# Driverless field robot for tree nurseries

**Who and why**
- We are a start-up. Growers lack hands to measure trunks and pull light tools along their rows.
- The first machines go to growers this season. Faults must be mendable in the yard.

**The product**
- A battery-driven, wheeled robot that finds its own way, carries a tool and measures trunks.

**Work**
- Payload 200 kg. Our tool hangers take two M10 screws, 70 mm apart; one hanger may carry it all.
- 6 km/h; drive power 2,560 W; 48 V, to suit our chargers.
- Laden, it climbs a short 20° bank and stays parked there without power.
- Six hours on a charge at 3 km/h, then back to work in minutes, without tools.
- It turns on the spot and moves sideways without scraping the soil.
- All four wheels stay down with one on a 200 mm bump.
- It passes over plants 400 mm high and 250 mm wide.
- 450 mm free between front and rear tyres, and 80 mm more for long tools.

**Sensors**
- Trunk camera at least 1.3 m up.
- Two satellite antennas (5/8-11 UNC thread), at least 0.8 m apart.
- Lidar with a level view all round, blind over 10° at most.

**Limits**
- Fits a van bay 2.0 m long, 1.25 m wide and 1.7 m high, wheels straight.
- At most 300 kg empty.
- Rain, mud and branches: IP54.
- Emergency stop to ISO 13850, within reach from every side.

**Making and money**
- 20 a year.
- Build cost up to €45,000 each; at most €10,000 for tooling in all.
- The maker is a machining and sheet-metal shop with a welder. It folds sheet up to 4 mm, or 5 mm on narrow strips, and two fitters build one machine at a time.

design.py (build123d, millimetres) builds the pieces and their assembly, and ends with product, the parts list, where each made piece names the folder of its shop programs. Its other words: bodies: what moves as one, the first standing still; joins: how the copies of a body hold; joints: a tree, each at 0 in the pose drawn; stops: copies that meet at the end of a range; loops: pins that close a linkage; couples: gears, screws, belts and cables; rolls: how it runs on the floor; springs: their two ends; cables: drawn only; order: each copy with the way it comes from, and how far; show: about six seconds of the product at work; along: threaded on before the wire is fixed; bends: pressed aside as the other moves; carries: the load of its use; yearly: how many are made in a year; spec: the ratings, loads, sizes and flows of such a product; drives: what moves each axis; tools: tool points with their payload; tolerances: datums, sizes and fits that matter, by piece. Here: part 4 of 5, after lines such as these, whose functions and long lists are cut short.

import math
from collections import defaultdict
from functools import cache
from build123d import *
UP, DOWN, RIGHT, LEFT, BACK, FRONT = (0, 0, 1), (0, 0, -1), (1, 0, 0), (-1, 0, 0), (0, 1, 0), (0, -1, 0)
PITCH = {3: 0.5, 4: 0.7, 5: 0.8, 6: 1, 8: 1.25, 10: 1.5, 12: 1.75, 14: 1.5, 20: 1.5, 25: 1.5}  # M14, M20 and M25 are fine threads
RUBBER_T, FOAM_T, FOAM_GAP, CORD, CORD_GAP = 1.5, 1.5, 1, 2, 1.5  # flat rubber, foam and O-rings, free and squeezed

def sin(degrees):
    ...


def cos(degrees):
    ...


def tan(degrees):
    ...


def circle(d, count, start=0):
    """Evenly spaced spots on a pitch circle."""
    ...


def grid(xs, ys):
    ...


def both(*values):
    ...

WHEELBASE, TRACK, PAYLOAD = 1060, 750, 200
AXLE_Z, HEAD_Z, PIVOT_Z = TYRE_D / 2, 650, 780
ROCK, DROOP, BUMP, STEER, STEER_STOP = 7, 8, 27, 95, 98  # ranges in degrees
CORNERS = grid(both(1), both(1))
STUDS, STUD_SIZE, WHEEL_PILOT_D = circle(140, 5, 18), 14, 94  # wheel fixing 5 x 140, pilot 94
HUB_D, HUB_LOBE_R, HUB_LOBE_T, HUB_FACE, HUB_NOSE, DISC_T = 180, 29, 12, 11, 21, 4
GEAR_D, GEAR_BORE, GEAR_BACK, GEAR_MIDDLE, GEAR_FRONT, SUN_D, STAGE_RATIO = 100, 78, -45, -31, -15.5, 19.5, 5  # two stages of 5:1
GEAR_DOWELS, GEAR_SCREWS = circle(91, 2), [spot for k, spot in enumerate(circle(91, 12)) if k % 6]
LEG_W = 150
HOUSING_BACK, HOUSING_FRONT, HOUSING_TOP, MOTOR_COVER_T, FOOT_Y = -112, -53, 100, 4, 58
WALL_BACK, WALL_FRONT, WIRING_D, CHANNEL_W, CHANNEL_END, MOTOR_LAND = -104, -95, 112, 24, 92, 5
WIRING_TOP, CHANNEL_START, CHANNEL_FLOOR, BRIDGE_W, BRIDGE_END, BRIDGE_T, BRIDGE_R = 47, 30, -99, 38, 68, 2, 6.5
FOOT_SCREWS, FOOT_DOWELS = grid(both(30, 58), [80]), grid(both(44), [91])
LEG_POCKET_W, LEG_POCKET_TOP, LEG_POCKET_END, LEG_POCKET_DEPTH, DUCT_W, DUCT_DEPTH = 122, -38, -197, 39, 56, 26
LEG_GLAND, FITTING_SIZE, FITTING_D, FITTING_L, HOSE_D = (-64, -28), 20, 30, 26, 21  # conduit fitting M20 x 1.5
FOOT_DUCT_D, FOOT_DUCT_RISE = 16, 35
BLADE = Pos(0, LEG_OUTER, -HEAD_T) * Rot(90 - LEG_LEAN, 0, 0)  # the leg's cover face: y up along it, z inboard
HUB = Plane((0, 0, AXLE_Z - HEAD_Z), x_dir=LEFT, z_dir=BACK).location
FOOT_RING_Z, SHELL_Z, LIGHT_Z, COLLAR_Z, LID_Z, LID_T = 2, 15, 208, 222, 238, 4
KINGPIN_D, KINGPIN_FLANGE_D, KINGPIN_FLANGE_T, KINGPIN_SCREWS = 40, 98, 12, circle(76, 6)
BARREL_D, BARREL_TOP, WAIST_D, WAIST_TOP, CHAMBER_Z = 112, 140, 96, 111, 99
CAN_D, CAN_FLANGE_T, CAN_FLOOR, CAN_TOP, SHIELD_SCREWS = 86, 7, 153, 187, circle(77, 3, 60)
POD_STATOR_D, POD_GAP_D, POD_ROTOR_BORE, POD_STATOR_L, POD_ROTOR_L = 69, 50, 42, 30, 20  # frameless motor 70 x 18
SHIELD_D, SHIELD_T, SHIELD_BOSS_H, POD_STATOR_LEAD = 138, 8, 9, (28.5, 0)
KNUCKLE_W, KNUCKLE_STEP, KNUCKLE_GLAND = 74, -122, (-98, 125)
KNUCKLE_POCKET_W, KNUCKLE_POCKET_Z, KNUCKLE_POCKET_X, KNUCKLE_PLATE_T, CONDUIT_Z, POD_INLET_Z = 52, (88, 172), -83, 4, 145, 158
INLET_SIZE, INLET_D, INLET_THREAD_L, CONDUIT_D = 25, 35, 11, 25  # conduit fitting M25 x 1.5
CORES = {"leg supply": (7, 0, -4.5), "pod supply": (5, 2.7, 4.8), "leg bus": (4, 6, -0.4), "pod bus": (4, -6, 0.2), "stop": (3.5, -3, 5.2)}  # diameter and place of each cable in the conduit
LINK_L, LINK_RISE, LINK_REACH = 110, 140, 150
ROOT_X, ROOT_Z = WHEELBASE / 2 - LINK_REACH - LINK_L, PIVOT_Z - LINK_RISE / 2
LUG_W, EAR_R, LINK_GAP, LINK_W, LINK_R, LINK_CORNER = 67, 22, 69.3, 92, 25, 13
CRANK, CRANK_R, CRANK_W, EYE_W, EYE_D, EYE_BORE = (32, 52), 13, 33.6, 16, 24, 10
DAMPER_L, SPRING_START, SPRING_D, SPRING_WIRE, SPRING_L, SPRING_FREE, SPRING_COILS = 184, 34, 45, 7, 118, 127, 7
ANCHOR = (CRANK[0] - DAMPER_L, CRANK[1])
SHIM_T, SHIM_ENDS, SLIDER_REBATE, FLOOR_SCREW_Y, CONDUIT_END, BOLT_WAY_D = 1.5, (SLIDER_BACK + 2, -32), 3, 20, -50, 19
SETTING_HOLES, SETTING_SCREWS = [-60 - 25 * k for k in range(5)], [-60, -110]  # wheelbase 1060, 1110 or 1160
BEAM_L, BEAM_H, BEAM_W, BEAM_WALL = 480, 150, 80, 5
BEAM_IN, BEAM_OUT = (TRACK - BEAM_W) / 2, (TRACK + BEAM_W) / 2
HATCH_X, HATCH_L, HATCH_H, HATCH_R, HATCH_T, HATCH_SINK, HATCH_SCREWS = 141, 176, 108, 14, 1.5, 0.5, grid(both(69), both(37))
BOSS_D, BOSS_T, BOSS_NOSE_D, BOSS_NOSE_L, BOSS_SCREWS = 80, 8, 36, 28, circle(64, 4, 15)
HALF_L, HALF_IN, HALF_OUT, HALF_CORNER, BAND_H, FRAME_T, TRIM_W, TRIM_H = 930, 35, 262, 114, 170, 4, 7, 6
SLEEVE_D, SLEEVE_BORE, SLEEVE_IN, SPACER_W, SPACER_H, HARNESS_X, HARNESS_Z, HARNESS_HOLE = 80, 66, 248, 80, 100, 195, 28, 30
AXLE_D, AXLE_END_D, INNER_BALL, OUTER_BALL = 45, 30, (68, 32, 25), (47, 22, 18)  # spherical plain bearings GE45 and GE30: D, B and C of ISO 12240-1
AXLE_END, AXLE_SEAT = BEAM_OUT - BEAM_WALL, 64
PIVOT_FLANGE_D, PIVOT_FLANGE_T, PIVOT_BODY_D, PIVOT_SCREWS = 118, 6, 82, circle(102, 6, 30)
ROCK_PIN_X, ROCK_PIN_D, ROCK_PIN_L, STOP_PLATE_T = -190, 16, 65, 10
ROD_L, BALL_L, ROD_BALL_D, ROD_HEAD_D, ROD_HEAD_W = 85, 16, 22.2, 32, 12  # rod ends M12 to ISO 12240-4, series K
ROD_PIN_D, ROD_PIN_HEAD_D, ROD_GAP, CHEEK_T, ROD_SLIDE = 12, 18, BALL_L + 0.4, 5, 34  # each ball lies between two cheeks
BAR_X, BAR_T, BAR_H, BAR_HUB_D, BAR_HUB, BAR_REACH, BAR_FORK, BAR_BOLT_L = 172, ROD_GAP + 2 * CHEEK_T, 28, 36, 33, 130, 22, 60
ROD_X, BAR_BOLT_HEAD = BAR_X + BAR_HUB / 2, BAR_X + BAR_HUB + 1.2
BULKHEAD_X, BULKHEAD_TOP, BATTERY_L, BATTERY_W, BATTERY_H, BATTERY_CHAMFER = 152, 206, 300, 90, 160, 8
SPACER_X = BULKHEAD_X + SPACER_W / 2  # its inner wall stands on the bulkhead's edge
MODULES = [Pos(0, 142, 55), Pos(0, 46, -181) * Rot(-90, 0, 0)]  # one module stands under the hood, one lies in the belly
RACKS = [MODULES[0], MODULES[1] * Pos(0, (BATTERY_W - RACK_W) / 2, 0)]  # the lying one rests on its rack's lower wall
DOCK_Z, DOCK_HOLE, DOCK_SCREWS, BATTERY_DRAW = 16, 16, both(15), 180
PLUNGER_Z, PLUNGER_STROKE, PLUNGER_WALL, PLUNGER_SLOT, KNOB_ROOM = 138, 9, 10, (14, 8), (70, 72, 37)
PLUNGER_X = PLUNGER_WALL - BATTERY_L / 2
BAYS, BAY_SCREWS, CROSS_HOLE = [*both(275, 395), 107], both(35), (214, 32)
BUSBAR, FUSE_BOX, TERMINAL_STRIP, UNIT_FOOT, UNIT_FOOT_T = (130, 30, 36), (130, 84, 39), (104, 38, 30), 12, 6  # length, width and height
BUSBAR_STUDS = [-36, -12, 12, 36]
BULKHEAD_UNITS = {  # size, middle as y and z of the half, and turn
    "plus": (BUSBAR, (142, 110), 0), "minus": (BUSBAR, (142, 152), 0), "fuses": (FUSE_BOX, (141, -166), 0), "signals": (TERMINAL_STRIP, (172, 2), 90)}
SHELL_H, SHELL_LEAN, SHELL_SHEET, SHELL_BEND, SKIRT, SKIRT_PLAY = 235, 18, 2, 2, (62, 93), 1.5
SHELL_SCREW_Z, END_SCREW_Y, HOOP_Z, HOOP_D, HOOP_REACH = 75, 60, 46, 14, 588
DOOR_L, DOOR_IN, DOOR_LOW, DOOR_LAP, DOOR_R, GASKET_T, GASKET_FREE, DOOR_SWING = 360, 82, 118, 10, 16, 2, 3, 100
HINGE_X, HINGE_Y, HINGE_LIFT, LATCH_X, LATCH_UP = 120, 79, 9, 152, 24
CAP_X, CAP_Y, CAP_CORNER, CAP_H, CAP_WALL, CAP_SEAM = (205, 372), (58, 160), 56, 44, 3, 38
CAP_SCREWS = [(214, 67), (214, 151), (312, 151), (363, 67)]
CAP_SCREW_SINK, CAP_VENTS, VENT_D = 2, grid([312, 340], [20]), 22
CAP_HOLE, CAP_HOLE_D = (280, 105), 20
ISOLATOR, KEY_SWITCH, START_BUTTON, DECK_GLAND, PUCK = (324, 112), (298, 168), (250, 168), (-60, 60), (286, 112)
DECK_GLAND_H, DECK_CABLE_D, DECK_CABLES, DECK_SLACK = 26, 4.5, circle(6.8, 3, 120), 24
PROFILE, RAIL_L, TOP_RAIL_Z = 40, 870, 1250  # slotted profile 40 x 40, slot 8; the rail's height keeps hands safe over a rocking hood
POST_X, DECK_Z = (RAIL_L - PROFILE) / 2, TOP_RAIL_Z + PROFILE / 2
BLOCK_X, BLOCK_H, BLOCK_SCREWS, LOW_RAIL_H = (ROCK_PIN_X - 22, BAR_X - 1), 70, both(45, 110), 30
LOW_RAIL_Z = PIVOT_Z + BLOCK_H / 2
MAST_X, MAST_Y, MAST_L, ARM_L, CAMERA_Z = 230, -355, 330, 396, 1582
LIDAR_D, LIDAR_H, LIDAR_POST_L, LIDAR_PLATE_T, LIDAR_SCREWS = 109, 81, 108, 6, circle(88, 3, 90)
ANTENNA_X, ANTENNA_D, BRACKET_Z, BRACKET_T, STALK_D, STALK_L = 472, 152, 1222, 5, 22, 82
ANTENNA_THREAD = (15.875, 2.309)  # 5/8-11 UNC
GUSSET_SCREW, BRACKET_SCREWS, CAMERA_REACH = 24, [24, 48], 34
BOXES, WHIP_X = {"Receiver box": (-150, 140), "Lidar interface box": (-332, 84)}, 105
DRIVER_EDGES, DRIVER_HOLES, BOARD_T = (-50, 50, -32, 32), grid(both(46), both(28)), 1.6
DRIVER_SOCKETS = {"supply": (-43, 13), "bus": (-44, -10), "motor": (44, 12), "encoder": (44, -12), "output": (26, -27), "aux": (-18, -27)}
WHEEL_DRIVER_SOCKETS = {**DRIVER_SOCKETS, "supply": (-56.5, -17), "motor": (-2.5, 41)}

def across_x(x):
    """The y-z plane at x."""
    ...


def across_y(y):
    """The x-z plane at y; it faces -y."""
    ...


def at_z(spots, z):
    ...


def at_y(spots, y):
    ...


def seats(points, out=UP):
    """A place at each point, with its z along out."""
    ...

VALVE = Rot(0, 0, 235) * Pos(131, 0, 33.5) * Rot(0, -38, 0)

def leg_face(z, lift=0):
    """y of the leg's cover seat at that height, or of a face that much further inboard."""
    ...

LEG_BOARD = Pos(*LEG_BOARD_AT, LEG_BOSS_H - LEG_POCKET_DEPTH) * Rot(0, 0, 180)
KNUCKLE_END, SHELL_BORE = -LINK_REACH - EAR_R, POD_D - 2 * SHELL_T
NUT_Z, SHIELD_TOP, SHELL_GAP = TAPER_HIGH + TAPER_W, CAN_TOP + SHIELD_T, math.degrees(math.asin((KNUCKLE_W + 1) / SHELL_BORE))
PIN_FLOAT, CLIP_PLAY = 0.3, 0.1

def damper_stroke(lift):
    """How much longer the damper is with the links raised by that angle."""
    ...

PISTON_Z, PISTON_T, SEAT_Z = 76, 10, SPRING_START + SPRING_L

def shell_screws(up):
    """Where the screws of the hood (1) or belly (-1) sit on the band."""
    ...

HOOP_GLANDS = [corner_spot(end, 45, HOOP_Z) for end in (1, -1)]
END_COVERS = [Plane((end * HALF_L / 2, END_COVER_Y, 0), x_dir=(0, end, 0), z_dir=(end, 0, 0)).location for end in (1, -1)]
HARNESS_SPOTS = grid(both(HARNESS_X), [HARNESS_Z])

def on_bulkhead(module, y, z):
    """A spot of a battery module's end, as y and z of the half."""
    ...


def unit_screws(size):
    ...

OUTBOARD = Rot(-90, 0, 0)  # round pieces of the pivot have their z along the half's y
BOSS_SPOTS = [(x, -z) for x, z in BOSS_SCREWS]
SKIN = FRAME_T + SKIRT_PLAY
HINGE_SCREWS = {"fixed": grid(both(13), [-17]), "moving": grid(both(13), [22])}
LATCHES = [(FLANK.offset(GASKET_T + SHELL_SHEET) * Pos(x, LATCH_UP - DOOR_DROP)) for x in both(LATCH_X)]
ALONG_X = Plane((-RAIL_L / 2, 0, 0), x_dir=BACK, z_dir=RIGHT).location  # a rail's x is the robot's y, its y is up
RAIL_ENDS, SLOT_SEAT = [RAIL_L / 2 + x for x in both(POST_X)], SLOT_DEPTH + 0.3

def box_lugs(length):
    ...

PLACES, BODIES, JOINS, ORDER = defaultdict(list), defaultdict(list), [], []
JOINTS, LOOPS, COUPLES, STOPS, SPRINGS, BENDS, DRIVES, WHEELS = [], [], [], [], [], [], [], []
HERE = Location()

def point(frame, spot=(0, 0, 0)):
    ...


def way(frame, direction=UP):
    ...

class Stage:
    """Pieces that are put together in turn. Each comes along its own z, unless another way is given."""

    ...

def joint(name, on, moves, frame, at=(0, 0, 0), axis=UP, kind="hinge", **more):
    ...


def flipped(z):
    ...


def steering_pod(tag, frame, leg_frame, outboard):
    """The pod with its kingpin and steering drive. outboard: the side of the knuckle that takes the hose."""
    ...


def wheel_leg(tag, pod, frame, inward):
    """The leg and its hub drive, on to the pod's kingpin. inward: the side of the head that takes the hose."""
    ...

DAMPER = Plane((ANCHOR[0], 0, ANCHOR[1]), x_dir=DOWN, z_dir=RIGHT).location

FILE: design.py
def suspension(tag, half, frame, module):
    """Slider, damper and links, with the wheel module pinned on."""
    lower, upper, pod, cylinder, rod = (f"{tag} {name}" for name in ("lower link", "upper link", "pod", "damper body", "damper rod"))
    strut = Stage(f"{tag} strut", frame * DAMPER, cylinder)
    tube_copy, rod_copy = strut.unit([("Damper body", cylinder), ("Damper rod", rod)])
    spring = strut.put("Suspension spring", Pos(0, 0, SPRING_START), travel=200, body=half)
    strut.put("Spring seat", body=rod)
    stage = Stage(f"{tag} corner", frame, half)
    slider = stage.put("Slider")
    stage.put("Slider shim", joins=[(slider, "glue")])
    for y, out in ((LUG_W / 2 + SHIM_T, DOWN), (-LUG_W / 2, UP)):
        stage.put("Side shim", across_y(y).location, out, joins=[(slider, "glue")])
    stage.fit("Link bush", [p for y in both(LUG_W / 2) for p in seats(at_y(grid([0], [0, LINK_RISE]), y), (0, y, 0))], joins=[(slider, "press")])
    stage.take(strut, travel=260)
    stage.fit("Damper bolt, thread lock", seats(at_y([ANCHOR], CRANK_W / 2), BACK))
    stage.put("Lower link", out=RIGHT, body=lower)
    stage.fit("Damper bolt, thread lock", seats(at_y([CRANK], CRANK_W / 2), BACK), body=lower)
    link = stage.put("Upper link", Pos(0, 0, LINK_RISE), RIGHT, body=upper)
    stage.steps.append({"put": ["@" + module.name], "from": way(frame, RIGHT), "travel": 200})
    ORDER.append({"group": module.name, "steps": module.steps})
    for body, z, out in ((lower, 0, DOWN), (upper, LINK_RISE, UP)):
        stage.fit("Link pin", seats(at_y(grid([0, LINK_L], [z]), LINK_W / 2), BACK), 130, body)
        for x in (0, LINK_L):
            stage.put("Circlip", Plane((x, -LINK_W / 2 - PIN_FLOAT - CLIP_PLAY / 2, z), x_dir=-Vector(out), z_dir=FRONT).location, LEFT, 40, body)
    stage.put("Link cover", Pos(0, 0, LINK_RISE), travel=100, body=upper, joins=[(link, "snap")])

    joint(f"{tag} suspension", half, lower, frame, axis=FRONT, range=[-DROOP, BUMP])
    joint(f"{tag} lower outer pin", lower, pod, frame, (LINK_L, 0, 0), FRONT)
    joint(f"{tag} upper root pin", half, upper, frame, (0, 0, LINK_RISE), FRONT)
    joint(f"{tag} damper anchor", half, cylinder, frame * DAMPER, axis=FRONT)
    joint(f"{tag} damper", cylinder, rod, frame * DAMPER, (0, 0, PISTON_Z), kind="slide", range=[round(damper_stroke(BUMP), 2), round(damper_stroke(-DROOP), 2)])
    LOOPS.append({"between": [upper, pod], "at": point(frame, (LINK_L, 0, LINK_RISE)), "axis": way(frame, FRONT)})
    LOOPS.append({"between": [rod, lower], "at": point(frame, (CRANK[0], 0, CRANK[1])), "axis": way(frame, FRONT)})
    STOPS.extend({"joint": f"{tag} suspension", "at": end, "between": [rod_copy, tube_copy]} for end in (-DROOP, BUMP))
    SPRINGS.append({"copy": spring, "from": [cylinder, point(frame * DAMPER, (0, 0, SPRING_START))], "to": [rod, point(frame * DAMPER, (0, 0, SEAT_Z))]})
    return stage


def half_frame(side):
    return Pos(0, 0, PIVOT_Z) * Rot(0, 0, 0 if side > 0 else 180)


def corner_frames(end, side):
    """Frames of the pod, the leg and the link roots at that corner."""
    axis, along = Pos(end * WHEELBASE / 2, side * TRACK / 2, HEAD_Z), Rot(0, 0, 0 if end > 0 else 180)
    return axis * along, axis * Rot(0, 0, 0 if side > 0 else 180), Pos(end * ROOT_X, side * TRACK / 2, ROOT_Z) * along


def side_name(side):
    return "left" if side > 0 else "right"


def corner_name(end, side):
    return f"{'front' if end > 0 else 'rear'} {side_name(side)}"


BAY_UNITS = {1: ["Safety controller", "Converter 12 V", "Converter 24 V", "Computer", "Brake chopper"], -1: ["Contactor", "Radio stop receiver", "Contactor", "Router", "Brake chopper"]}

def screw_to_bulkhead(stage, piece, unit, end):
    size, spot, turn = BULKHEAD_UNITS[unit]
    seat = Plane((end * (BULKHEAD_X + FRAME_T), *spot), x_dir=BACK, z_dir=(end, 0, 0)).location * Rot(0, 0, turn)
    stage.put(piece, seat, travel=60)
    stage.fit("M4x10 button screw, locking patch", [seat * Pos(x, y, UNIT_FOOT_T) for x, y in unit_screws(size)], 50)


def half_body(side):
    """The welded frame of one half, with its beam, inner bearing and electrics."""
    name, frame = f"{side_name(side)} half", half_frame(side)
    stage, world = Stage(f"{name} frame", frame, name), frame.inverse()
    wall_frame = world * Plane((0, side * HALF_IN + (side > 0) * FRAME_T, PIVOT_Z), x_dir=RIGHT, z_dir=FRONT).location
    wall = stage.put("Inner wall", wall_frame)
    stage.fit("M6 clinch nut", seats(at_y(PIVOT_SCREWS, HALF_IN + FRAME_T), BACK), joins=[(wall, "press")])
    bulkheads = [stage.put("Bulkhead", across_x(x).location, RIGHT, joins=[(wall, "weld")]) for x in (BULKHEAD_X, -BULKHEAD_X - FRAME_T)]  # TIG fillets
    brace = stage.put("Frame brace", Pos(0, 0, -SPACER_H / 2), BACK, 240, joins=[(other, "weld") for other in (wall, *bulkheads)])
    anchors = [stage.put("Rod anchor", across_x(side * (ROD_X + x) - CHEEK_T / 2).location, RIGHT, joins=[(wall, "weld")]) for x in both((ROD_GAP + CHEEK_T) / 2)[::-1]]
    on_wall = lambda thick: wall_frame * Pos(0, 0, FRAME_T if side > 0 else -thick)  # on the face toward the other half
    stop_plate = stage.put("Rocker stop plate", on_wall(STOP_PLATE_T), (0, 0, side), joins=[(wall, "weld")])
    racks = [[stage.put("Battery rack", at * Rot(0, 0, turn), travel=220, joins=[(b, "weld") for b in bulkheads]) for turn in (0, 180)][0] for at in RACKS]
    band = stage.put("Band", out=BACK, travel=260, joins=[(other, "weld") for other in (wall, *bulkheads, brace, *anchors)])
    beam_group = Stage(f"{name} beam group", frame, name)
    beam = beam_group.put("Beam", Pos(0, TRACK / 2, 0))
    sleeve = beam_group.put("Beam sleeve", OUTBOARD, DOWN, 120, joins=[(beam, "weld")])
    spacers = [beam_group.put("Spacer", Pos(x, HALF_OUT, 0) * OUTBOARD, DOWN, joins=[(beam, "weld")]) for x in both(SPACER_X)]
    stage.take(beam_group, BACK)
    JOINS.extend([copy, band, "weld"] for copy in (sleeve, *spacers))
    stage.fit("M5 clinch nut", [cover * flipped(-FRAME_T) for cover in END_COVERS], 20, joins=[(band, "press")])
    stage.fit("End cover", END_COVERS, 20, joins=[(band, "glue")])  # bedded in sealant, on the closed band
    stage.fit("M5x10 button screw, thread lock", [cover * Pos(0, 0, HATCH_T) for cover in END_COVERS], 20)
    curtain = stage.put("Bar curtain", on_wall(RUBBER_T), (0, 0, side), joins=[(wall, "glue")])
    BENDS.append([curtain, "Balance bar-1"])
    housing = stage.put("Pivot housing", OUTBOARD, DOWN)
    stage.fit("M6x16 button screw, thread lock", seats(at_y(PIVOT_SCREWS, HALF_IN - PIVOT_FLANGE_T), FRONT))
    _, outer = stage.unit([("Inner pivot bearing ball", "centre frame"), ("Inner pivot bearing ring", name)], OUTBOARD * Pos(0, 0, HALF_IN - PIVOT_FLANGE_T), DOWN)
    JOINS.append([outer, housing, "press"])
    for z in (BAND_H / 2, -BAND_H / 2 - TRIM_H):
        stage.put("Edge trim", Pos(0, 0, z), UP if z > 0 else DOWN, 200, joins=[(band, "glue")])
    for x, piece in zip(BAYS, BAY_UNITS[side]):
        bay = Pos(side * x, HALF_IN + FRAME_T, 0) * OUTBOARD
        stage.put(piece, bay, FRONT, 200)
        stage.fit("M4x10 button screw, locking patch", [bay * p for p in seats([(0, y, -FRAME_T) for y in BAY_SCREWS], DOWN)])
    for module in MODULES:
        bay = module * Rot(0, 0, 0 if side > 0 else 180)
        stage.put("Battery dock", bay, travel=220)
        stage.fit("M4x10 button screw, locking patch", [bay * p for p in seats([(BULKHEAD_X + FRAME_T, y, DOCK_Z) for y in DOCK_SCREWS], RIGHT)], 20)
    stage.fit("Conduit fitting", HOOP_GLANDS)
    stage.fit("M20 locknut", [gland * flipped(-FRAME_T) for gland in HOOP_GLANDS], 20)
    stage.fit("Grommet", seats(at_y(HARNESS_SPOTS, HALF_OUT - FRAME_T), FRONT) + [seats([(end * (BULKHEAD_X + FRAME_T), *CROSS_HOLE)], (end, 0, 0))[0] for end in (1, -1)], 20)
    joint(f"{side_name(side)} rocker", "centre frame", name, Pos(0, 0, PIVOT_Z), (0, side * HALF_IN, 0), BACK, range=[-ROCK, ROCK])
    return stage, stop_plate, racks


def door(stage, half, name):
    """A battery door on two friction hinges, with two quarter-turn latches."""
    stage.put("Door", out=(0, 1, 1), body=name)
    latches = [f"{name} latch {k + 1}" for k in range(len(LATCHES))]
    for latch, at, axis in zip(latches, LATCHES, (DOWN, UP)):
        body = stage.put("Latch body", at, body=name)
        stage.put("M16 locknut", at * flipped(-SHELL_SHEET), travel=20, body=name)
        cam = stage.put("Latch cam", at, DOWN, 30, latch)
        stage.put("Latch wing", at, travel=30, body=latch)
        joint(latch, name, latch, stage.frame * at, axis=axis, range=[0, 90], holds_by=[body, cam])
    hinges = [Pos(x, HINGE_Y, SHELL_H) for x in both(HINGE_X)]
    leaves = [stage.unit([("Hinge fixed leaf", half), ("Hinge moving leaf", name)], at) for at in hinges]
    for leaf, seat, body in (("moving", GASKET_T, name), ("fixed", -SHELL_SHEET, half)):
        stage.fit("M4x8 button screw, thread lock", [at * p for at in hinges for p in seats(at_z(HINGE_SCREWS[leaf], seat), DOWN)], 20, body)
    joint(name, half, name, stage.frame, (0, HINGE_Y, SHELL_H + HINGE_LIFT), RIGHT, range=[0, DOOR_SWING], after={latch: 90 for latch in latches}, holds_by=leaves[0])
    return {**{latch: 90 for latch in latches}, name: DOOR_SWING}


def shell(robot, side, up):
    """A hood or belly with what is fitted to it, on to its half."""
    half, frame = f"{side_name(side)} half", half_frame(side) * Rot(0, 0 if up > 0 else 180, 0)
    stage, deck = Stage(f"{half} {'hood' if up > 0 else 'belly'} group", frame, half), Pos(0, 0, SHELL_H)
    skin = stage.put(f"{side_name(side).title()} hood" if up > 0 else "Belly")  # a hood's corners are closed with sealant, a belly's stay open as drains
    stage.fit("M5 rivet nut", [p * Pos(0, 0, -SKIN) for p in shell_screws(1)], 20, joins=[(skin, "crimp")])
    stage.put("Door gasket", out=(0, 1, 1), joins=[(skin, "glue")])
    if up > 0:
        spots = [(-side * x, y) for x, y in CAP_SCREWS]
        stage.fit("M4 clinch nut", seats(at_z(spots, SHELL_H - SHELL_SHEET), DOWN), joins=[(skin, "press")])
        stage.put("Hood grommet", Pos(-side * CAP_HOLE[0], CAP_HOLE[1]) * flipped(SHELL_H - SHELL_SHEET), travel=20)
        stage.put("Radio antenna", deck * Pos(-side * 245, 108, 0), joins=[(skin, "glue")])
        cap = stage.put(f"{side_name(side).title()} antenna cap", deck)
        stage.fit("M4x50 cap screw, thread lock", seats(at_z(spots, SHELL_H + CAP_H - CAP_SCREW_SINK)))
    if up > 0 and side > 0:
        for piece, spot in (("Key switch", KEY_SWITCH), ("Start button", START_BUTTON)):
            stage.put(piece, deck * Pos(*spot))
            stage.put("Panel nut", Pos(*spot) * flipped(SHELL_H - SHELL_SHEET))
        stage.put("Deck gland", deck * Pos(*DECK_GLAND))
        stage.put("M20 locknut", Pos(*DECK_GLAND) * flipped(SHELL_H - SHELL_SHEET))
    if up > 0 and side < 0:
        stage.put("Puck antenna", deck * Pos(*PUCK, CAP_H), joins=[(cap, "glue")])
        stage.fit("Cap vent", [deck * p for p in seats(at_y(CAP_VENTS, CAP_Y[0]), FRONT)], 20, joins=[(cap, "glue")])
        spot = deck * Pos(-ISOLATOR[0], ISOLATOR[1])
        stage.put("Isolator", spot, DOWN)
        stage.put("Isolator plate", spot)
        stage.put("Isolator handle", spot * Pos(0, 0, 8))
    opened = door(stage, half, f"{side_name(side)} {'upper' if up > 0 else 'lower'} door")
    robot.take(stage, travel=260)
    robot.fit("M5x16 button screw, thread lock", [half_frame(side) * p for p in shell_screws(up)], 20, half)
    return opened


def battery_bay(robot, side, up, at, rack):
    """A battery module in its rack, behind its door; the plunger beside its handle locks it to the bulkhead."""
    half, bay = f"{side_name(side)} half", half_frame(side) * at * Rot(0, 0, 0 if side > 0 else 180)
    battery, plunger = (f"{side_name(side)} {'upper' if up > 0 else 'lower'} {what}" for what in ("battery", "plunger"))
    module = robot.put("Battery module", bay, travel=300, body=battery)  # the dock's pocket is at one end only, so it can't go in turned round
    seat = bay * seats([(PLUNGER_X, 0, PLUNGER_Z)], RIGHT)[0]
    lock = [robot.place("Plunger body", seat, battery), robot.place("Plunger pin", seat, plunger)]
    robot.bring(lock, bay, (PLUNGER_WALL + PLUNGER_STROKE + 6, 0, 0), (0, 0, 80))
    opened = shell(robot, side, up)
    joint(battery, half, battery, bay, kind="slide", range=[0, BATTERY_DRAW], after={**opened, plunger: PLUNGER_STROKE}, comes_out=True, holds_by="hand")
    joint(plunger, battery, plunger, seat, kind="slide", range=[0, PLUNGER_STROKE], after=opened, holds_by=lock)
    STOPS.extend([*({"joint": plunger, "at": end, "between": lock} for end in (0, PLUNGER_STROKE)), {"joint": battery, "at": 0, "between": [module, rack]}])


def on_face(spot, out, along):
    return Plane(spot, x_dir=along, z_dir=out).location


def centre_frame(robot):
    """Low rail, axle and balance bar: what the halves turn on."""
    axis = Pos(0, 0, PIVOT_Z)
    robot.put("Low rail", Pos(0, 0, LOW_RAIL_Z))
    for x in both(POST_X):
        robot.put("Post", Pos(x, 0, LOW_RAIL_Z + LOW_RAIL_H))
    robot.fit("M8x45 cap screw, thread lock", seats([(x, 0, LOW_RAIL_Z) for x in both(POST_X)], DOWN))
    block = robot.put("Axle block", axis, DOWN)
    robot.fit("M10x50 cap screw, thread lock", seats([(x, 0, LOW_RAIL_Z + LOW_RAIL_H) for x in BLOCK_SCREWS]))
    axle = robot.put("Axle", axis * Rot(90, 0, 0), travel=900)
    robot.fit("M8x35 cap screw, thread lock", seats([(0, 0, PIVOT_Z - BLOCK_H / 2)], DOWN))
    pin = robot.put("Rocker stop pin", axis * Pos(ROCK_PIN_X, -ROCK_PIN_L / 2, 0) * OUTBOARD, joins=[(block, "press")])
    bar = Stage("balance bar group", axis * across_x(ROD_X).location, "balance bar")
    beam = bar.put("Balance bar")
    bar.fit("Link bush", [flipped(-BAR_HUB / 2), Pos(0, 0, BAR_HUB / 2)], joins=[(beam, "press")])
    robot.take(bar, travel=40)
    robot.fit("Balance bar bolt, thread lock", seats([(BAR_BOLT_HEAD, 0, PIVOT_Z)], RIGHT), 80)
    joint("balance bar", "centre frame", "balance bar", axis, (ROD_X, 0, 0), RIGHT)
    return axle, pin


def hang_half(robot, side, axle, pin):
    name, frame, rod = f"{side_name(side)} half", half_frame(side) * OUTBOARD, f"{side_name(side)} tie rod"
    stage, stop_plate, racks = half_body(side)
    robot.take(stage, BACK, 450)
    robot.unit([("Outer pivot bearing ball", "centre frame"), ("Outer pivot bearing ring", name)], frame * Pos(0, 0, AXLE_END - OUTER_BALL[1]))
    robot.put("Axle washer", frame * Pos(0, 0, AXLE_END))
    robot.fit("M12x25 cap screw, thread lock", [frame * Pos(0, 0, AXLE_END + 4)])
    robot.put("Pivot boss", frame, body=name)
    robot.fit("M6x25 cap screw, thread lock", [frame * p for p in seats(at_z(BOSS_SPOTS, BEAM_OUT + BOSS_T))], body=name)
    top = across_x(ROD_X).location * Pos(side * BAR_REACH, PIVOT_Z)
    low = top * Pos(0, -ROD_L)
    parts = [robot.place("Tie rod", top, rod), robot.place("Tie rod ball", top, "balance bar"), robot.place("Tie rod ball", low, name)]
    robot.bring(parts, HERE, (0, side * ROD_SLIDE, 0), (0, 0, 320))
    for eye, body, out in ((top, "balance bar", 90), (low, name, -90)):
        robot.put("Rod pin", eye * Pos(0, 0, BAR_T / 2), travel=40, body=body)
        robot.put("Rod clip", eye * flipped(-BAR_T / 2 - PIN_FLOAT - CLIP_PLAY / 2) * Rot(0, 0, out), LEFT, 30, body)
    wiring = Stage(name, half_frame(side), name)
    wiring.steps = robot.steps
    for end in (1, -1):
        screw_to_bulkhead(wiring, "Terminal strip", "signals", end)
    for piece, unit in (("Busbar", "plus"), ("Busbar", "minus"), ("Fuse box", "fuses")):
        screw_to_bulkhead(wiring, piece, unit, side)
    joint(f"{rod} ball", "balance bar", rod, top, axis=BACK, kind="ball")
    LOOPS.append({"between": [rod, name], "at": point(low), "axis": way(low, BACK), "type": "ball"})
    STOPS.extend({"joint": f"{side_name(side)} rocker", "at": end, "between": [pin, stop_plate]} for end in both(ROCK))
    for up, at, rack in zip((1, -1), MODULES, racks):
        battery_bay(robot, side, up, at, rack)


def sensor_frame(robot):
    """Top rail, mast and sensors."""
    stage = Stage("sensor frame", HERE, "centre frame")
    seat = PROFILE / 2 - SLOT_SEAT
    rail = stage.put("Top rail", Pos(0, 0, TOP_RAIL_Z) * ALONG_X)
    lugs = sorted([x + u for x, length in BOXES.values() for u in box_lugs(length)] + both(PROFILE / 2 + GUSSET_SCREW) + [WHIP_X])
    for x in lugs:
        stage.put("Slot nut", on_face((x, 0, DECK_Z), UP, RIGHT), RIGHT, 900)
    stage.put("Lidar post", Pos(0, 0, DECK_Z))
    stage.fit("M8x45 cap screw, thread lock", seats([(0, 0, TOP_RAIL_Z - seat)], DOWN))
    for turn in (0, 180):
        gusset(stage, Rot(0, 0, turn) * Pos(PROFILE / 2, 0, DECK_Z), 120)
    top = DECK_Z + LIDAR_POST_L
    stage.put("Lidar plate", Pos(0, 0, top))
    stage.fit("M8x25 countersunk screw, thread lock", seats([(0, 0, top + LIDAR_PLATE_T)]))
    stage.unit([("Lidar base", None), ("Lidar window", None), ("Lidar top", None)], Pos(0, 0, top + LIDAR_PLATE_T))
    stage.fit("M4x12 button screw, thread lock", seats(at_z(LIDAR_SCREWS, top), DOWN), 20)
    for piece, (x, length) in BOXES.items():
        stage.put(piece, Pos(x, 0, DECK_Z))
        stage.fit("M6x12 button screw, thread lock", seats([(x + u, 0, DECK_Z + 4) for u in box_lugs(length)]))
    stage.put("Whip antenna", Pos(WHIP_X, 0, DECK_Z))

    keyed = Stage("mast arm group", Plane((MAST_X, -PROFILE / 2, TOP_RAIL_Z), x_dir=RIGHT, z_dir=FRONT).location, "centre frame")
    arm = keyed.put("Mast arm")
    for turn in (0, 180):
        keyed.put("Slot key", Rot(0, 0, turn), RIGHT, 20, joins=[(arm, "glue")])  # retaining compound
    stage.take(keyed, travel=80)
    stage.fit("M8x45 cap screw, thread lock", seats([(MAST_X, seat, TOP_RAIL_Z)], BACK))
    stage.put("Slot strip", Pos(0, 0, TOP_RAIL_Z) * ALONG_X, RIGHT, 20, joins=[(rail, "snap")])
    root = on_face((MAST_X + PROFILE / 2, -PROFILE / 2, TOP_RAIL_Z), FRONT, RIGHT)
    stage.put("Slot nut", root * Pos(GUSSET_SCREW, 0), RIGHT, 220)
    gusset(stage, root, ARM_L)
    stage.put("End cap", seats([(MAST_X, -PROFILE / 2 - ARM_L, TOP_RAIL_Z)], FRONT)[0], joins=[(arm, "press")])
    stage.put("Mast", Pos(MAST_X, MAST_Y, DECK_Z))
    stage.fit("M8x45 cap screw, thread lock", seats([(MAST_X, MAST_Y, TOP_RAIL_Z - seat)], DOWN))
    shelf = Pos(MAST_X, MAST_Y - PROFILE / 2, CAMERA_Z - 15) * Rot(0, 0, -90)
    bracket(stage, "Camera bracket", shelf)
    stage.put("Stereo camera", shelf * Pos(CAMERA_REACH, 0, 0) * Rot(0, 0, 90))
    stage.fit("M6x12 button screw, thread lock", [shelf * seats([(CAMERA_REACH, 0, -BRACKET_T)], DOWN)[0]], 15)

    for turn in (0, 180):
        shelf = Rot(0, 0, turn) * Pos(RAIL_L / 2, 0, BRACKET_Z)
        bracket(robot, "Antenna bracket", shelf)
        foot = shelf * Pos(ANTENNA_X - RAIL_L / 2, 0, 0)
        robot.put("Antenna stalk", foot)
        robot.fit("M8x16 button screw, thread lock", [foot * flipped(-BRACKET_T)], 25)
    robot.take(stage)
    robot.fit("M8x45 cap screw, thread lock", seats([(x, 0, TOP_RAIL_Z + seat) for x in both(POST_X)]))
    for x in both(ANTENNA_X):
        robot.unit([("GNSS antenna base", None), ("GNSS antenna dome", None)], Pos(x, 0, BRACKET_Z + STALK_L))


def gusset(stage, foot, slot_length):
    """A corner bracket, with the nut in the slot of the profile that stands along z."""
    stage.put("Slot nut", foot * on_face((0, 0, GUSSET_SCREW), RIGHT, UP), RIGHT, slot_length)
    stage.put("Gusset", foot, (1, 0, 1))
    stage.fit("M6x16 button screw, thread lock", [foot * Pos(GUSSET_SCREW, 0, 5), foot * seats([(5, 0, GUSSET_SCREW)], RIGHT)[0]], 18)


def bracket(stage, piece, shelf):
    for z in BRACKET_SCREWS[::-1]:
        stage.put("Slot nut", shelf * on_face((0, 0, -z), RIGHT, UP), RIGHT, 150)
    stage.put(piece, shelf, RIGHT)
    stage.fit("M6x16 button screw, thread lock", [shelf * p for p in seats([(BRACKET_T, 0, -z) for z in BRACKET_SCREWS], RIGHT)], 25)


def hang_corner(robot, end, side):
    tag, half = corner_name(end, side), f"{side_name(side)} half"
    pod_frame, leg_frame, root_frame = corner_frames(end, side)
    module = wheel_leg(tag, steering_pod(tag, pod_frame, leg_frame, end * side), leg_frame, -end * side)
    robot.take(suspension(tag, half, root_frame, module), RIGHT, 260)
    robot.fit("M8x16 button screw, thread lock", [root_frame * p for p in seats(at_z(grid(SETTING_SCREWS, both(FLOOR_SCREW_Y)), -BEAM_WALL), DOWN)], body=half)
    robot.fit("M8x20 button screw, thread lock", [root_frame * Pos(x, 0, LINK_RISE + BEAM_WALL) for x in SETTING_SCREWS], body=half)
    hatch = Pos(end * HATCH_X, side * (BEAM_OUT - HATCH_SINK), PIVOT_Z) * Rot(-side * 90, 0, 0)
    robot.put("Hatch", hatch, body=half)
    robot.fit("M5x6 button screw, thread lock", [hatch * p for p in seats(at_z(HATCH_SCREWS, HATCH_T))], body=half)
    hub, wheel = leg_frame * HUB, f"{tag} wheel"
    parts = [robot.place("Tyre", hub, wheel), robot.place("Rim", hub, wheel), robot.place("Valve", hub * VALVE, wheel)]
    robot.step(parts, hub, travel=260)
    robot.fit("Wheel nut", [hub * p for p in seats(at_z(STUDS, HUB_FACE + DISC_T))], 120, wheel)
    WHEELS.append([wheel, parts[0]])


def build_robot():
    robot = Stage("robot", HERE, "centre frame")
    axle, pin = centre_frame(robot)
    for side in (1, -1):
        hang_half(robot, side, axle, pin)
    sensor_frame(robot)
    for end, side in CORNERS:
        hang_corner(robot, end, side)
    ORDER.extend(robot.steps)


build_robot()

# ================================================================ cables
# Rails
#   48 V battery bus, 120 A peak: four 24 Ah modules, joined on the plus and minus busbars of the two halves, then the isolator. Each has its own 40 A fuse and an output switch
#   that is open out of the bay and while the isolator's auxiliary contact is open; it precharges, and closes only within 1 V of the bus. Their CAN goes to the computer.
#   48 V drive bus, 100 A: from the isolator through two contactors in series, which precharge it, to the first bus of each half's fuse box: 25 A for each wheel driver,
#   which takes 20 A at most, 10 A for each steering driver, and 30 A for the brake chopper. The two choppers hold it under 57 V when the contactors are open or the modules are full.
#   48 V auxiliary bus: from the isolator to the second bus of the right fuse box: 3 A for the brake feed, 10 A for the second bus of the left one,
#   which has 5 A for the 12 V converter and 2 A for the 24 V one. These thin feeds and all signals meet on the terminal strips, one in each end bay.
#   48 V brake feed, 2 A: from its fuse through an auxiliary contact of each contactor, apart from the drive bus, so that a rolling motor can't hold its own brake open.
#   24 V, 2 A: converter behind the isolator, for the safety controller, contactor coils and radio stop receiver.
#   12 V, 12 A: converter behind the isolator, for computer, router, GNSS receiver and lidar; the camera takes 5 V from the computer's USB.
# Each corner
#   Hub motor (12 A, 38 A for three seconds), its Hall sensors and thermal switch, and its encoder: the wheel driver board in the leg, by the leads through the leg's foot.
#   Brake: the brake feed is the third core of the leg's supply cable and the third pin of its plug. It gives the coil's plus and that board's gates and logic; the board switches the minus.
#   Steering motor (6 A, 12 A peak), its encoder, the kingpin's encoder and the light ring: the driver board in the pod.
#   Each driver has a supply cable from the fuse box and a CAN cable from the terminal strip, through spacer, slider and conduit; the leg's go on through the hose.
#   Stop button: its own four-core cable to the terminal strip. The four buttons and the radio stop are in series, in two channels with test pulses, to the safety controller.
#   That drops each contactor by an output of its own, reads back their mirror contacts, and starts only when the start button is let go. The drives go dead and
#   their brakes close. The computer stays on.
# Between the halves: the front hoop carries battery plus, drive plus and minus, 10 mm2 each, the auxiliary and brake feeds and the pair of one contactor coil; the rear hoop CAN, Ethernet, 12 V, 24 V, the stop channels,
#   the mirror contacts and the other coil's pair.
# Sensors: through the deck gland to the computer; the antennas to the receiver; the radio antennas to router and radio stop receiver.
CABLES, BEND_RADIUS, POWER, SIGNAL, HOSE = [], 3.1, "#e8701a rubber", "black rubber", "#7d858f plastic"


def run(body, frame, *spots, sleeve=0):
    """Corners of a cable's way on one body; in a sleeve it bends as that does."""
    return [(body, Vector(point(frame, spot)), sleeve) for spot in spots]


def cable(d, finish, *runs):
    """A cable through these corners, each rounded. Between two runs on different bodies it hangs free."""
    through, stretches = [], []
    for part in runs:
        if stretches and stretches[-1][0][0] == part[0][0]:
            stretches[-1] += part
        else:
            stretches.append(list(part))
    for stretch in stretches:
        body, spots = stretch[0][0], [spot for _, spot, _ in stretch]
        ways = [(b - a).normalized() for a, b in zip(spots, spots[1:])]
        marks = [(spots[0], ways[0])] if not through or len(spots) > 2 else []
        for (_, corner, sleeve), before, after in zip(stretch[1:], ways, ways[1:]):
            reach = BEND_RADIUS * (sleeve or d) * tan(before.get_angle(after) / 2)
            marks += [(corner - before * reach, before), (corner + after * reach, after)]
        marks += [(spots[-1], ways[-1])] if through or len(spots) > 2 or len(stretches) == 1 else []
        marks = [mark for k, mark in enumerate(marks) if not k or (mark[0] - marks[k - 1][0]).length > 1]
        through += [[body, [round(v, 2) for v in spot], [round(v, 4) for v in heading]] for spot, heading in marks]
    CABLES.append({"d": d, "finish": finish, "through": through})


def socket(name, lift=5):
    return (*DRIVER_SOCKETS[name], BOARD_T + lift)


def flat_socket(name, ahead):
    """The mouth of a socket of the wheel driver that lies on its side."""
    x, y = WHEEL_DRIVER_SOCKETS[name]
    return x, y + math.copysign(ahead, y), BOARD_T + 5


def terminal(unit, u, v, turn_at, end=1):
    """Toward a terminal on a bulkhead, in a half's own sense: the corner at that x, then the terminal."""
    size, (y, z), _ = BULKHEAD_UNITS[unit]
    return [(end * x, y + u, z + v) for x in (turn_at, BULKHEAD_X + FRAME_T + size[2])]


def in_half(side, *spots, sleeve=0):
    """Places are given in a half's own sense: y outboard, z up from the pivot."""
    return run(f"{side_name(side)} half", Pos(0, 0, PIVOT_Z), *[(x, side * y, z) for x, y, z in spots], sleeve=sleeve)


def corner_cables(end, side):
    tag, half, out = corner_name(end, side), f"{side_name(side)} half", end * side
    pod_frame, leg_frame, root_frame = corner_frames(end, side)
    pod_board, leg_board, top = pod_frame * Pos(0, 0, SHIELD_TOP + SHIELD_BOSS_H), leg_frame * BLADE * LEG_BOARD, PIVOT_Z + HARNESS_Z
    in_pod = lambda *spots: run(f"{tag} pod", pod_frame, *spots)
    on_pod_board = lambda *spots: run(f"{tag} pod", pod_board, *spots)
    in_leg = lambda frame, *spots: run(f"{tag} leg", frame, *spots)

    def feed(core):
        """From the fuse box or the terminal strip through the spacer into the slider, and on through the conduit into the knuckle."""
        _, u, v = CORES[core]
        x, z, way_y = HARNESS_X + out * u, HARNESS_Z + v, CROSS_HOLE[0] + u
        if "supply" not in core:
            start = [*terminal("signals", 2 * u, z - 2, 216, end)[::-1], (end * x, 238, z)]
        elif end > 0:
            start = [*terminal("fuses", 44 - 5 * u, 24, 232)[::-1], (232, 190, z), (x, 234, z)]
        else:
            start = [*terminal("fuses", 44 - 5 * u, 8, 244)[::-1], (244, way_y, z + 10), (-x, way_y, z)]
        return (in_half(side, *start),
                run(half, root_frame, (HARNESS_X - ROOT_X + out * u, -u, top - ROOT_Z + v), (CONDUIT_END + 5, -u, top - ROOT_Z + v)),
                in_pod((KNUCKLE_END - 30, -u, CONDUIT_Z + v), (KNUCKLE_END + 10, -u, CONDUIT_Z + v)))

    cable(CONDUIT_D, HOSE, run(half, root_frame, (CONDUIT_END, 0, top - ROOT_Z), (0, 0, top - ROOT_Z)), in_pod((KNUCKLE_END - 30, 0, CONDUIT_Z), (KNUCKLE_END - 14, 0, CONDUIT_Z)))
    for finish, name, y in ((POWER, "supply", -13.5), (SIGNAL, "bus", 9.5)):
        cable(CORES[f"pod {name}"][0], finish, *feed(f"pod {name}"), in_pod((-110, y / 2.5, POD_INLET_Z + 1), (-60, y / 2.5, POD_INLET_Z + 1), (-61, y, CAN_TOP), (-61, y, 232)), on_pod_board(socket(name, 26.4), socket(name)))
    cable(CORES["stop"][0], SIGNAL, *feed("stop"), in_pod((-110, 0, POD_INLET_Z + 5), (-64, 0, POD_INLET_Z + 5), (-64, 0, 227), (-11, 0, 227)))

    (x, z), (y, low), mouth, heel = KNUCKLE_GLAND, LEG_GLAND, KNUCKLE_W / 2 + FITTING_L, LEG_W / 2 + FITTING_L
    loop = lambda shift: [run(f"{tag} pod", pod_frame, (x, out * (mouth - 12), z + shift), (x, out * (mouth + 76), z + shift), (x - 128, out * (mouth + 96), z - 150 + shift), sleeve=HOSE_D),
                          run(f"{tag} leg", leg_frame, (-out * (heel + 84), y + 12, low - 52 + shift), (-out * (heel + 30), y, low + shift), (-out * (heel - 6), y, low + shift), sleeve=HOSE_D)]
    cable(HOSE_D, HOSE, *loop(0))
    for finish, name, shift, across, onward in ((POWER, "supply", -2.5, 18, [flat_socket("supply", 13.5)]), (SIGNAL, "bus", 3.5, 10, [socket("bus", 21.4), socket("bus", 2)])):
        d, u, v = CORES[f"leg {name}"]
        cable(d, finish, *feed(f"leg {name}"), in_pod((-144, -u, CONDUIT_Z + v), (x - 4, -out * 12, z + shift), (x, out * 20, z + shift)), *loop(shift),
              in_leg(leg_frame, (across, y, low + shift), (across, leg_face(low + shift, -12), low + shift)), in_leg(leg_frame * BLADE, (across, LEG_POCKET_TOP, -16)), in_leg(leg_board, *onward))

    hub, foot = leg_frame * HUB, FOOT_SCREWS[0][1]
    floor, clear = (HOUSING_BACK + FOAM_GAP + BRIDGE_T + CHANNEL_FLOOR) / 2 + 0.5, HOUSING_BACK + 3.5  # heights of a lead under the bridge and over the brake's screws
    duct = lambda x, y=0, far=98: in_leg(hub, (x, foot + y + far * sin(FOOT_DUCT_RISE), HOUSING_BACK - far * cos(FOOT_DUCT_RISE)), (x, foot + y - (floor - HOUSING_BACK) * tan(FOOT_DUCT_RISE), floor))
    cable(6.5, POWER, in_leg(leg_board, flat_socket("motor", 15)), duct(0, 1, 70), in_leg(hub, (0, 55, floor), (0, 45.5, WALL_FRONT)))
    cable(2.8, SIGNAL, in_leg(leg_board, socket("aux"), socket("aux", 28)), duct(3, -5.5), in_leg(hub, (5.5, 53, floor), (5.5, 47, WALL_FRONT)))  # Hall sensors and thermistor
    cable(3, SIGNAL, in_leg(leg_board, socket("encoder"), socket("encoder", 24)), duct(5.5), in_leg(hub, (9, 50, floor), (9, 37, clear), (9, 12, clear)))
    cable(2.8, SIGNAL, in_leg(leg_board, socket("output"), socket("output", 28)), duct(-5.5), in_leg(hub, (-7, 50, floor), (-8, 38, clear), (-31, 30, clear), (-31, 16, clear), (-25.5, 0, clear), (-25.5, 0, WALL_FRONT)))

    under = SHIELD_TOP + SHIELD_BOSS_H / 2
    cable(4, POWER, in_pod((*POD_STATOR_LEAD, CAN_FLOOR + POD_STATOR_L), (*POD_STATOR_LEAD, under + 2), (63, -7, under + 2), (63, -7, 228)), on_pod_board(socket("motor", 22.4), socket("motor")))
    cable(3, SIGNAL, in_pod((13, -7.5, under + 0.5), (60, -23, under + 0.5), (60, -23, 222)), on_pod_board(socket("encoder", 16.4), socket("encoder")))
    cable(3, SIGNAL, in_pod((-34.5, 0, CHAMBER_Z + 6), (-94, 0, CHAMBER_Z + 6), (-94, 0, POD_INLET_Z - 8), (-65, 0, POD_INLET_Z - 6), (-65, -4, SHIELD_TOP + 4), (-57, -24, 220)), on_pod_board(socket("aux", 14.4), socket("aux")))
    cable(2.5, SIGNAL, in_pod((26, -62.3, LIGHT_Z + 7)), on_pod_board(socket("output", 9.4), socket("output", 1)))


def hoop(end, d, finish, inside, u=0, v=0):
    """A cable from half to half. inside: its way up to the gland; u and v: its place in the hoop's sheath."""
    gland, out, along = HOOP_GLANDS[end < 0].position + Vector(0, 0, v), Vector(end, 1, 0).normalized(), Vector(end, -1, 0).normalized()
    corner, sleeve = gland + out * (FITTING_L + 44 - u) + along * u, HOOP_D - u / BEND_RADIUS
    ways = {side: in_half(side, *inside, tuple(gland - out * (92 if d == HOOP_D else 46) + along * u)) for side in (1, -1)} if inside else {
        side: in_half(side, tuple(gland - out * 9)) for side in (1, -1)}
    ways = {side: start + in_half(side, tuple(corner), tuple(corner + along * (45 - u) + Vector(0, 0, 4)), sleeve=sleeve) for side, start in ways.items()}
    middle = [(end * (HOOP_REACH - u), y, PIVOT_Z + HOOP_Z + 20 + v) for y in (10, 0)]
    cable(d, finish, ways[1], run("centre frame", HERE, *middle), ways[-1][::-1])

def body_cables():
    halves = {side: lambda *spots, side=side: in_half(side, *spots) for side in (1, -1)}
    left, right, on_frame = halves[1], halves[-1], lambda *spots: run("centre frame", HERE, *spots)
    (way_y, way_z), studs = CROSS_HOLE, BUSBAR_STUDS
    for half in halves.values():
        for module, stud, turn_at, row in zip(MODULES, studs, (214, 222), (38, -36)):
            y, z = on_bulkhead(module, 0, DOCK_Z)
            for d, finish, u, v, to in ((6, POWER, 3.2, -1.5, terminal("plus", stud, 0, turn_at)), (6, SIGNAL, -3.2, -1.5, terminal("minus", stud, 0, turn_at + 8)),
                                        (3.5, SIGNAL, 0, 4, terminal("signals", 12, row, turn_at))):  # the last holds the pairs for enable and CAN
                cable(d, finish, half((BULKHEAD_X, y + u, z + v), (to[0][0], y + u, z + v), *to))
        cable(8, SIGNAL, half(*terminal("minus", studs[3], 0, 256)[::-1], *terminal("fuses", 20, -28, 256)))
        cable(6, POWER, half((BAYS[4], HALF_IN + FRAME_T + 40, way_z + 7), (BAYS[4], way_y - 6, way_z + 7), (266, way_y - 6, way_z + 7), *terminal("fuses", 44, -8, 266)))  # brake chopper
        cable(5, POWER, half(*terminal("fuses", -10, 24, 220)[::-1], *terminal("signals", -12, -36, 220)))  # the thin feeds, behind their fuses
        cable(5, SIGNAL, half(*terminal("signals", 0, 12, 226)[::-1], (226, way_y + 8, way_z + 3), (-226, way_y + 8, way_z + 3), *terminal("signals", 0, 12, 226, -1)))
    hoop(1, HOOP_D, SIGNAL, [])
    for (u, v), finish, inside in zip(circle(6.6, 3, 90), (SIGNAL, POWER, POWER), (terminal("minus", studs[2], 0, 270), terminal("plus", studs[2], 0, 270), terminal("fuses", 4, -8, 280))):
        hoop(1, 5.5, finish, inside[::-1], u, v)
    for (u, v), row in zip(circle(10, 3, 30)[:2], (0, -8)):
        hoop(1, 2.8, SIGNAL, terminal("signals", 12, row, 250)[::-1], u, v)
    hoop(-1, HOOP_D, SIGNAL, terminal("signals", 0, -8, 262, -1)[::-1])

    (x, y), low, stud = ISOLATOR, SHELL_H - 50, HALF_IN + FRAME_T + 72
    first, second = BAYS[2], BAYS[0]
    cable(8, POWER, right(*terminal("plus", studs[3], 0, 240)[::-1], (x - 14, y, 110), (x - 14, y, low)))
    cable(8, POWER, right((x + 14, y, low), (x + 14, y, 120), (first + 14, stud + 34, 70), (first + 14, stud + 34, 0), (first + 14, stud, 0)))
    cable(5, POWER, right((x + 14, y + 12, low), (x + 14, y + 12, 90), *terminal("fuses", -10, 8, 322)))
    cable(8, POWER, right((first - 14, stud, 0), (first - 14, stud + 28, 0), (second + 14, stud + 28, 0), (second + 14, stud, 0)))
    cable(8, POWER, right((second - 14, stud, 0), (second - 14, stud + 40, 0), *terminal("fuses", -10, -8, second - 14)))
    for x, u in ((first, 0), (second, -12)):
        cable(3.5, SIGNAL, right((x, 70, -28), (x, 70, -60), *terminal("signals", u, -26, 238)))

    for half, x, y, z, u in ((left, BAYS[2], 52, -50, -12), (left, BAYS[1], 52, -50, -12), (left, BAYS[3] + 30, 70, -55, 4), (right, BAYS[1], 58, -50, -12), (right, BAYS[3], 58, -57.5, 4)):  # converters, computer, radio stop, router
        cable(6, SIGNAL, half((x, y, z), (x, y, -82), *terminal("signals", u, -26, 238, math.copysign(1, x))))
    cable(6, POWER, left((BAYS[1] - 20, 52, 50), (BAYS[1] - 20, 52, 84), (BAYS[3] + 30, 60, 84), (BAYS[3] + 30, 60, 55)))
    ports = {"supply": (28, 36), "key": (0, 36), "start": (-26, 36), "stop": (-22, -36), "coils": (22, -36)}  # of the safety controller
    plug = lambda name, lift=0: (BAYS[0] + ports[name][0], HALF_IN + FRAME_T + 36 + lift, ports[name][1])
    cable(5, POWER, left((BAYS[2] - 20, 52, 50), (BAYS[2] - 20, 52, 76), (BAYS[2] - 40, 115, 76), plug("supply", 40), plug("supply")))
    for name, u in (("stop", -12), ("coils", 0)):
        cable(5, SIGNAL, left(plug(name), plug(name, 40), *terminal("signals", u, -14, 242)))
    for name, (x, y) in (("key", KEY_SWITCH), ("start", START_BUTTON)):
        cable(3.5, SIGNAL, left((x, y, SHELL_H - 30), (x, y - 15, 120), plug(name, 30), plug(name)))
    for half, x, y, z in ((left, BAYS[3], 80, 55), (right, BAYS[1], 60, 50)):  # antennas under the caps
        cable(3, SIGNAL, half((-268, 108, SHELL_H + 14), (-279, 108, SHELL_H + 14), (-279, 106, 150), (x, y, 90), (x, y, z)))
    cable(3, SIGNAL, right((-PUCK[0], PUCK[1], SHELL_H + CAP_H), (-284, 106, SHELL_H), (-284, 106, 150), (BAYS[3], 60, 90), (BAYS[3], 60, 57.5)))

    (receiver, receiver_l), (interface, interface_l), beside, box_z = *BOXES.values(), PROFILE / 2 + 3, DECK_Z + 20
    shelf = (MAST_X + 12, MAST_Y - PROFILE / 2 - CAMERA_REACH + 21.5, CAMERA_Z)
    bow = lambda x, y: [(x, y, box_z + DECK_SLACK), (x, y, box_z)]  # slack over the gland, for the rock of the half
    sensors = [
        [(receiver + 30, 36, box_z), (receiver + 30, 52, box_z), (receiver + 30, 52, box_z - 20)],  # the leads hang inboard of the open door
        [(interface, 36, box_z), (interface, 56, box_z), (receiver - 20, 56, box_z + DECK_SLACK), *bow(DECK_GLAND[0] - 4, 50)],
        [(shelf[0], shelf[1] - 8, CAMERA_Z + 16), (shelf[0], shelf[1] - 8, CAMERA_Z + 48), (MAST_X + beside, MAST_Y, CAMERA_Z + 48), (MAST_X + beside, MAST_Y, DECK_Z + 3), (MAST_X + beside, -70, DECK_Z + 3),
         (MAST_X - 20, 0, DECK_Z + 3), (MAST_X - 50, beside + 6, DECK_Z + 3), (10, beside + 6, DECK_Z + 3), (-20, 56, box_z + DECK_SLACK), *bow(DECK_GLAND[0] + 4, 50)]]
    for spots, (u, v) in zip(sensors, DECK_CABLES):
        x, y = DECK_GLAND[0] + u, DECK_GLAND[1] + v
        cable(DECK_CABLE_D, SIGNAL, on_frame(*spots), left((x, y, SHELL_H + DECK_GLAND_H), (x, y, 208), (-200, y, 195), (BAYS[3] + 4 * u, 95 + 4 * v, 100), (BAYS[3] + 4 * u, 95 + 4 * v, 55)))
    cable(5, SIGNAL, on_frame((0, -LIDAR_D / 2, DECK_Z + LIDAR_POST_L + 15), (0, -76, DECK_Z + LIDAR_POST_L + 15), (0, -52, DECK_Z + 8), (interface, -56, box_z - 6), (interface, -36, box_z - 6)))
    for x, y, z in ((ANTENNA_X, beside + 2, TOP_RAIL_Z + 6), (-ANTENNA_X, beside + 2, TOP_RAIL_Z + 6)):
        port = receiver + math.copysign(50, x)
        cable(4, SIGNAL, on_frame((x, 40, BRACKET_Z + STALK_L + 6), (x, 40, z), (x - math.copysign(70, x), y, z), (port + math.copysign(60, x), y, z), (port, 54, z), (port, 54, box_z + 12), (port, 36, box_z + 12)))
    cable(3, SIGNAL, on_frame((WHIP_X, -7, DECK_Z + 4), (WHIP_X, -44, DECK_Z + 4), (receiver + 50, -50, box_z), (receiver + 50, -36, box_z)))


for corner in CORNERS:
    corner_cables(*corner)
body_cables()

# ================================================================ the list of pieces
WHITE, MINT, GREY, BLACK, RUBBER = "#ecebe6 paint", "#a6d8bc paint", "#9a9da1 anodised aluminium", "black plastic", "black rubber"
ALLOY, STRONG_ALLOY, SHEET, EXTRUSION, SHAFT_STEEL = "aluminium 6061-T6", "aluminium 7075-T6", "aluminium 5052-H32", "aluminium 6063-T6", "alloy steel 42CrMo4"
NON_MAGNETIC = "stainless steel 303"


def made(piece, material, finish, **more):
    return {piece: {"folder": piece.lower().replace(" ", "_"), "material": material, "finish": finish, **more}}


def bought(what, material=None, finish=None, grams=None, threads=(), **more):
    given = {"material": material, "finish": finish, "grams": grams, "threads": list(threads), **more}
    return {"bought": what, **{key: value for key, value in given.items() if value}}


def thread(male, d, start, end, pitch=None):
    return {"male": male, "d": d, "pitch": pitch or PITCH[d], "from": list(start), "to": list(end)}


def tapped(d, spots, z0, z1):
    return [thread(False, d, (x, y, z0), (x, y, z1)) for x, y in spots]


def axial(male, d, z0, z1, pitch=None):
    return [thread(male, d, (0, 0, z0), (0, 0, z1), pitch)]


def standard_screw(size, head):
    standard = {"cap": "ISO4762", "button": "ISO7380", "countersunk": "ISO10642"}[head]
    return bought(f"{standard} {size}", finish="zinc flake steel" if head == "cap" else "stainless steel")


STEEL = ("bearing steel 100Cr6", "steel")
STRAIN_WAVE = "strain wave gear set CSG-25-100, size 25, 100:1"
PLANETARY = "two-stage planetary gearbox set, 25:1, 100 mm, 130 N m rated, 340 N m peak"
HUB_MOTOR, POD_MOTOR = "frameless brushless motor 115 x 25, 48 V, 4.3 N m rated, 13.7 N m peak, 640 W", "frameless brushless motor 70 x 18, 48 V, 1.2 N m rated, 4 N m peak, 270 W"
WHEEL, DAMPER_UNIT = "wheel: tubeless tyre 22 x 8-12 on steel rim 12 x 7, 5 x 140", "coil-over damper 191 x 34 with end stops"
STOP_BUTTON, BRAKE = "emergency stop button 22 mm, two break contacts", "spring-applied twin-disc brake 48 V 12 W, 6 N m, with release screws"
LIDAR, ANTENNA, ISOLATOR_UNIT = "lidar scanner, 16 lines, 12 V 12 W", "GNSS survey antenna, 5/8-11", "battery isolator switch 60 V 200 A with auxiliary contact"
HINGE, LATCH, TIE_ROD = "torque hinge 44 mm, 2 N m, stop at 100 degrees", "quarter-turn cam latch M16, double-D, with thumb turn, detent and stops", "tie rod of two sealed rod ends M12, bore 12, 85 mm"
PLUNGER = "spring index plunger M10, pin 6, stroke 9, with rest position"
BAY_THREADS = tapped(4, grid([0], BAY_SCREWS), 0, 8)

PIECES = {
    **made("Wheel hub", STRONG_ALLOY, "aluminium", threads=tapped(STUD_SIZE, STUDS, HUB_FACE, HUB_FACE - 17)), **made("Seal ring", ALLOY, GREY), **made("Clamp ring", STRONG_ALLOY, "aluminium"), **made("Spindle", STRONG_ALLOY, GREY),
    **made("Rotor shaft", NON_MAGNETIC, "stainless steel"), **made("Motor housing", ALLOY, WHITE), **made("Motor cover", ALLOY, WHITE),
    **made("Motor gasket", "foam", RUBBER), **made("Knuckle gasket", "foam", RUBBER), **made("Leg gasket", "foam", RUBBER), **made("Bar curtain", "rubber EPDM", RUBBER),
    **made("Leg", ALLOY, WHITE), **made("Leg head", ALLOY, WHITE), **made("Leg cover", SHEET, WHITE), **made("Knee cover", SHEET, WHITE),
    **made("Steering housing", ALLOY, MINT), **made("Knuckle plate", SHEET, MINT), **made("Foot ring", ALLOY, WHITE),
    **made("Kingpin", SHAFT_STEEL, "nickel", threads=axial(True, KINGPIN_D, NUT_Z, CHAMBER_Z, 1.5)),
    **made("Motor can", ALLOY, "aluminium"), **made("Steering shaft", NON_MAGNETIC, "stainless steel"), **made("End shield", ALLOY, "aluminium"),
    **made("Pod shell", SHEET, MINT), **made("Light ring", "acrylic", "clear"), **made("Pod collar", ALLOY, MINT), **made("Pod lid", SHEET, MINT),
    **made("Upper link", STRONG_ALLOY, MINT), **made("Lower link", STRONG_ALLOY, MINT), **made("Slider", ALLOY, MINT), **made("Link pin", SHAFT_STEEL, "chrome"),
    **made("Link cover", "PA12", WHITE), **made("Suspension spring", "spring steel", "dark grey paint"),
    **made("Band", SHEET, MINT), **made("Inner wall", SHEET, MINT), **made("Bulkhead", SHEET, MINT), **made("Battery rack", SHEET, MINT), **made("Spacer", ALLOY, MINT),
    **made("Rocker stop plate", SHEET, MINT), **made("Rod anchor", SHEET, MINT),
    **made("Beam", ALLOY, MINT), **made("Beam sleeve", ALLOY, MINT), **made("Hatch", SHEET, MINT), **made("Pivot boss", ALLOY, "black anodised aluminium"), **made("Pivot housing", ALLOY, "aluminium"),
    **made("Left hood", SHEET, WHITE), **made("Right hood", SHEET, WHITE), **made("Belly", SHEET, WHITE), **made("Door", SHEET, WHITE),
    **made("Left antenna cap", "PA12", WHITE), **made("Right antenna cap", "PA12", WHITE), **made("Spline carrier", ALLOY, "aluminium"),
    **made("Driver board", "FR4", "green"), **made("Wheel driver board", "FR4", "green"),
    **made("Axle", SHAFT_STEEL, "zinc steel"), **made("Axle block", ALLOY, "aluminium"), **made("Balance bar", STRONG_ALLOY, "aluminium"), **made("Low rail", ALLOY, "aluminium"),
    **{name: entry for piece in ("Top rail", "Post", "Lidar post", "Mast arm", "Mast") for name, entry in made(piece, EXTRUSION, "aluminium").items()},
    **made("Antenna bracket", "structural steel S355", "black paint"), **made("Camera bracket", SHEET, "black paint"), **made("Lidar plate", SHEET, "aluminium"),
    **made("Antenna stalk", ALLOY, "aluminium", threads=axial(True, ANTENNA_THREAD[0], STALK_L + 4, STALK_L + 18, ANTENNA_THREAD[1])),
    **made("Slider shim", SHEET, "aluminium"), **made("End cover", SHEET, MINT),
    **made("Side shim", SHEET, "aluminium"), **made("Channel bridge", SHEET, "aluminium"), **made("Rod pin", SHAFT_STEEL, "chrome"), **made("Seal sleeve", "stainless steel 420", "stainless steel"),
    **made("Frame brace", SHEET, MINT),

    "Tyre": bought(WHEEL, "rubber NR", "black rubber", 5800), "Rim": bought(WHEEL, "steel DC01", "#c4c8cc paint", 3800), "Valve": bought(WHEEL, "rubber EPDM", "black rubber", 10),
    "Wheel stud, thread lock": bought("wheel stud M14 x 1.5 x 42, 10.9", "bolt steel 23MnB4", "zinc steel", 50, axial(True, STUD_SIZE, 17, 0) + axial(True, STUD_SIZE, 19, 42)),
    "Wheel nut": bought("closed wheel nut M14 x 1.5", "bolt steel 23MnB4", "black paint", 55, axial(False, STUD_SIZE, 0, 24)),
    "Hub stator": bought(HUB_MOTOR, "copper", "copper", 850), "Hub rotor": bought(HUB_MOTOR, "mild steel S235", "dark grey paint", 220),
    "Steering stator": bought(POD_MOTOR, "copper", "copper", 270), "Steering rotor": bought(POD_MOTOR, "mild steel S235", "dark grey paint", 70),
    "Ring gear": bought(PLANETARY, *STEEL, 680, tapped(5, GEAR_SCREWS, GEAR_BACK, GEAR_BACK + 14)), "Sun gear": bought(PLANETARY, *STEEL, 15),
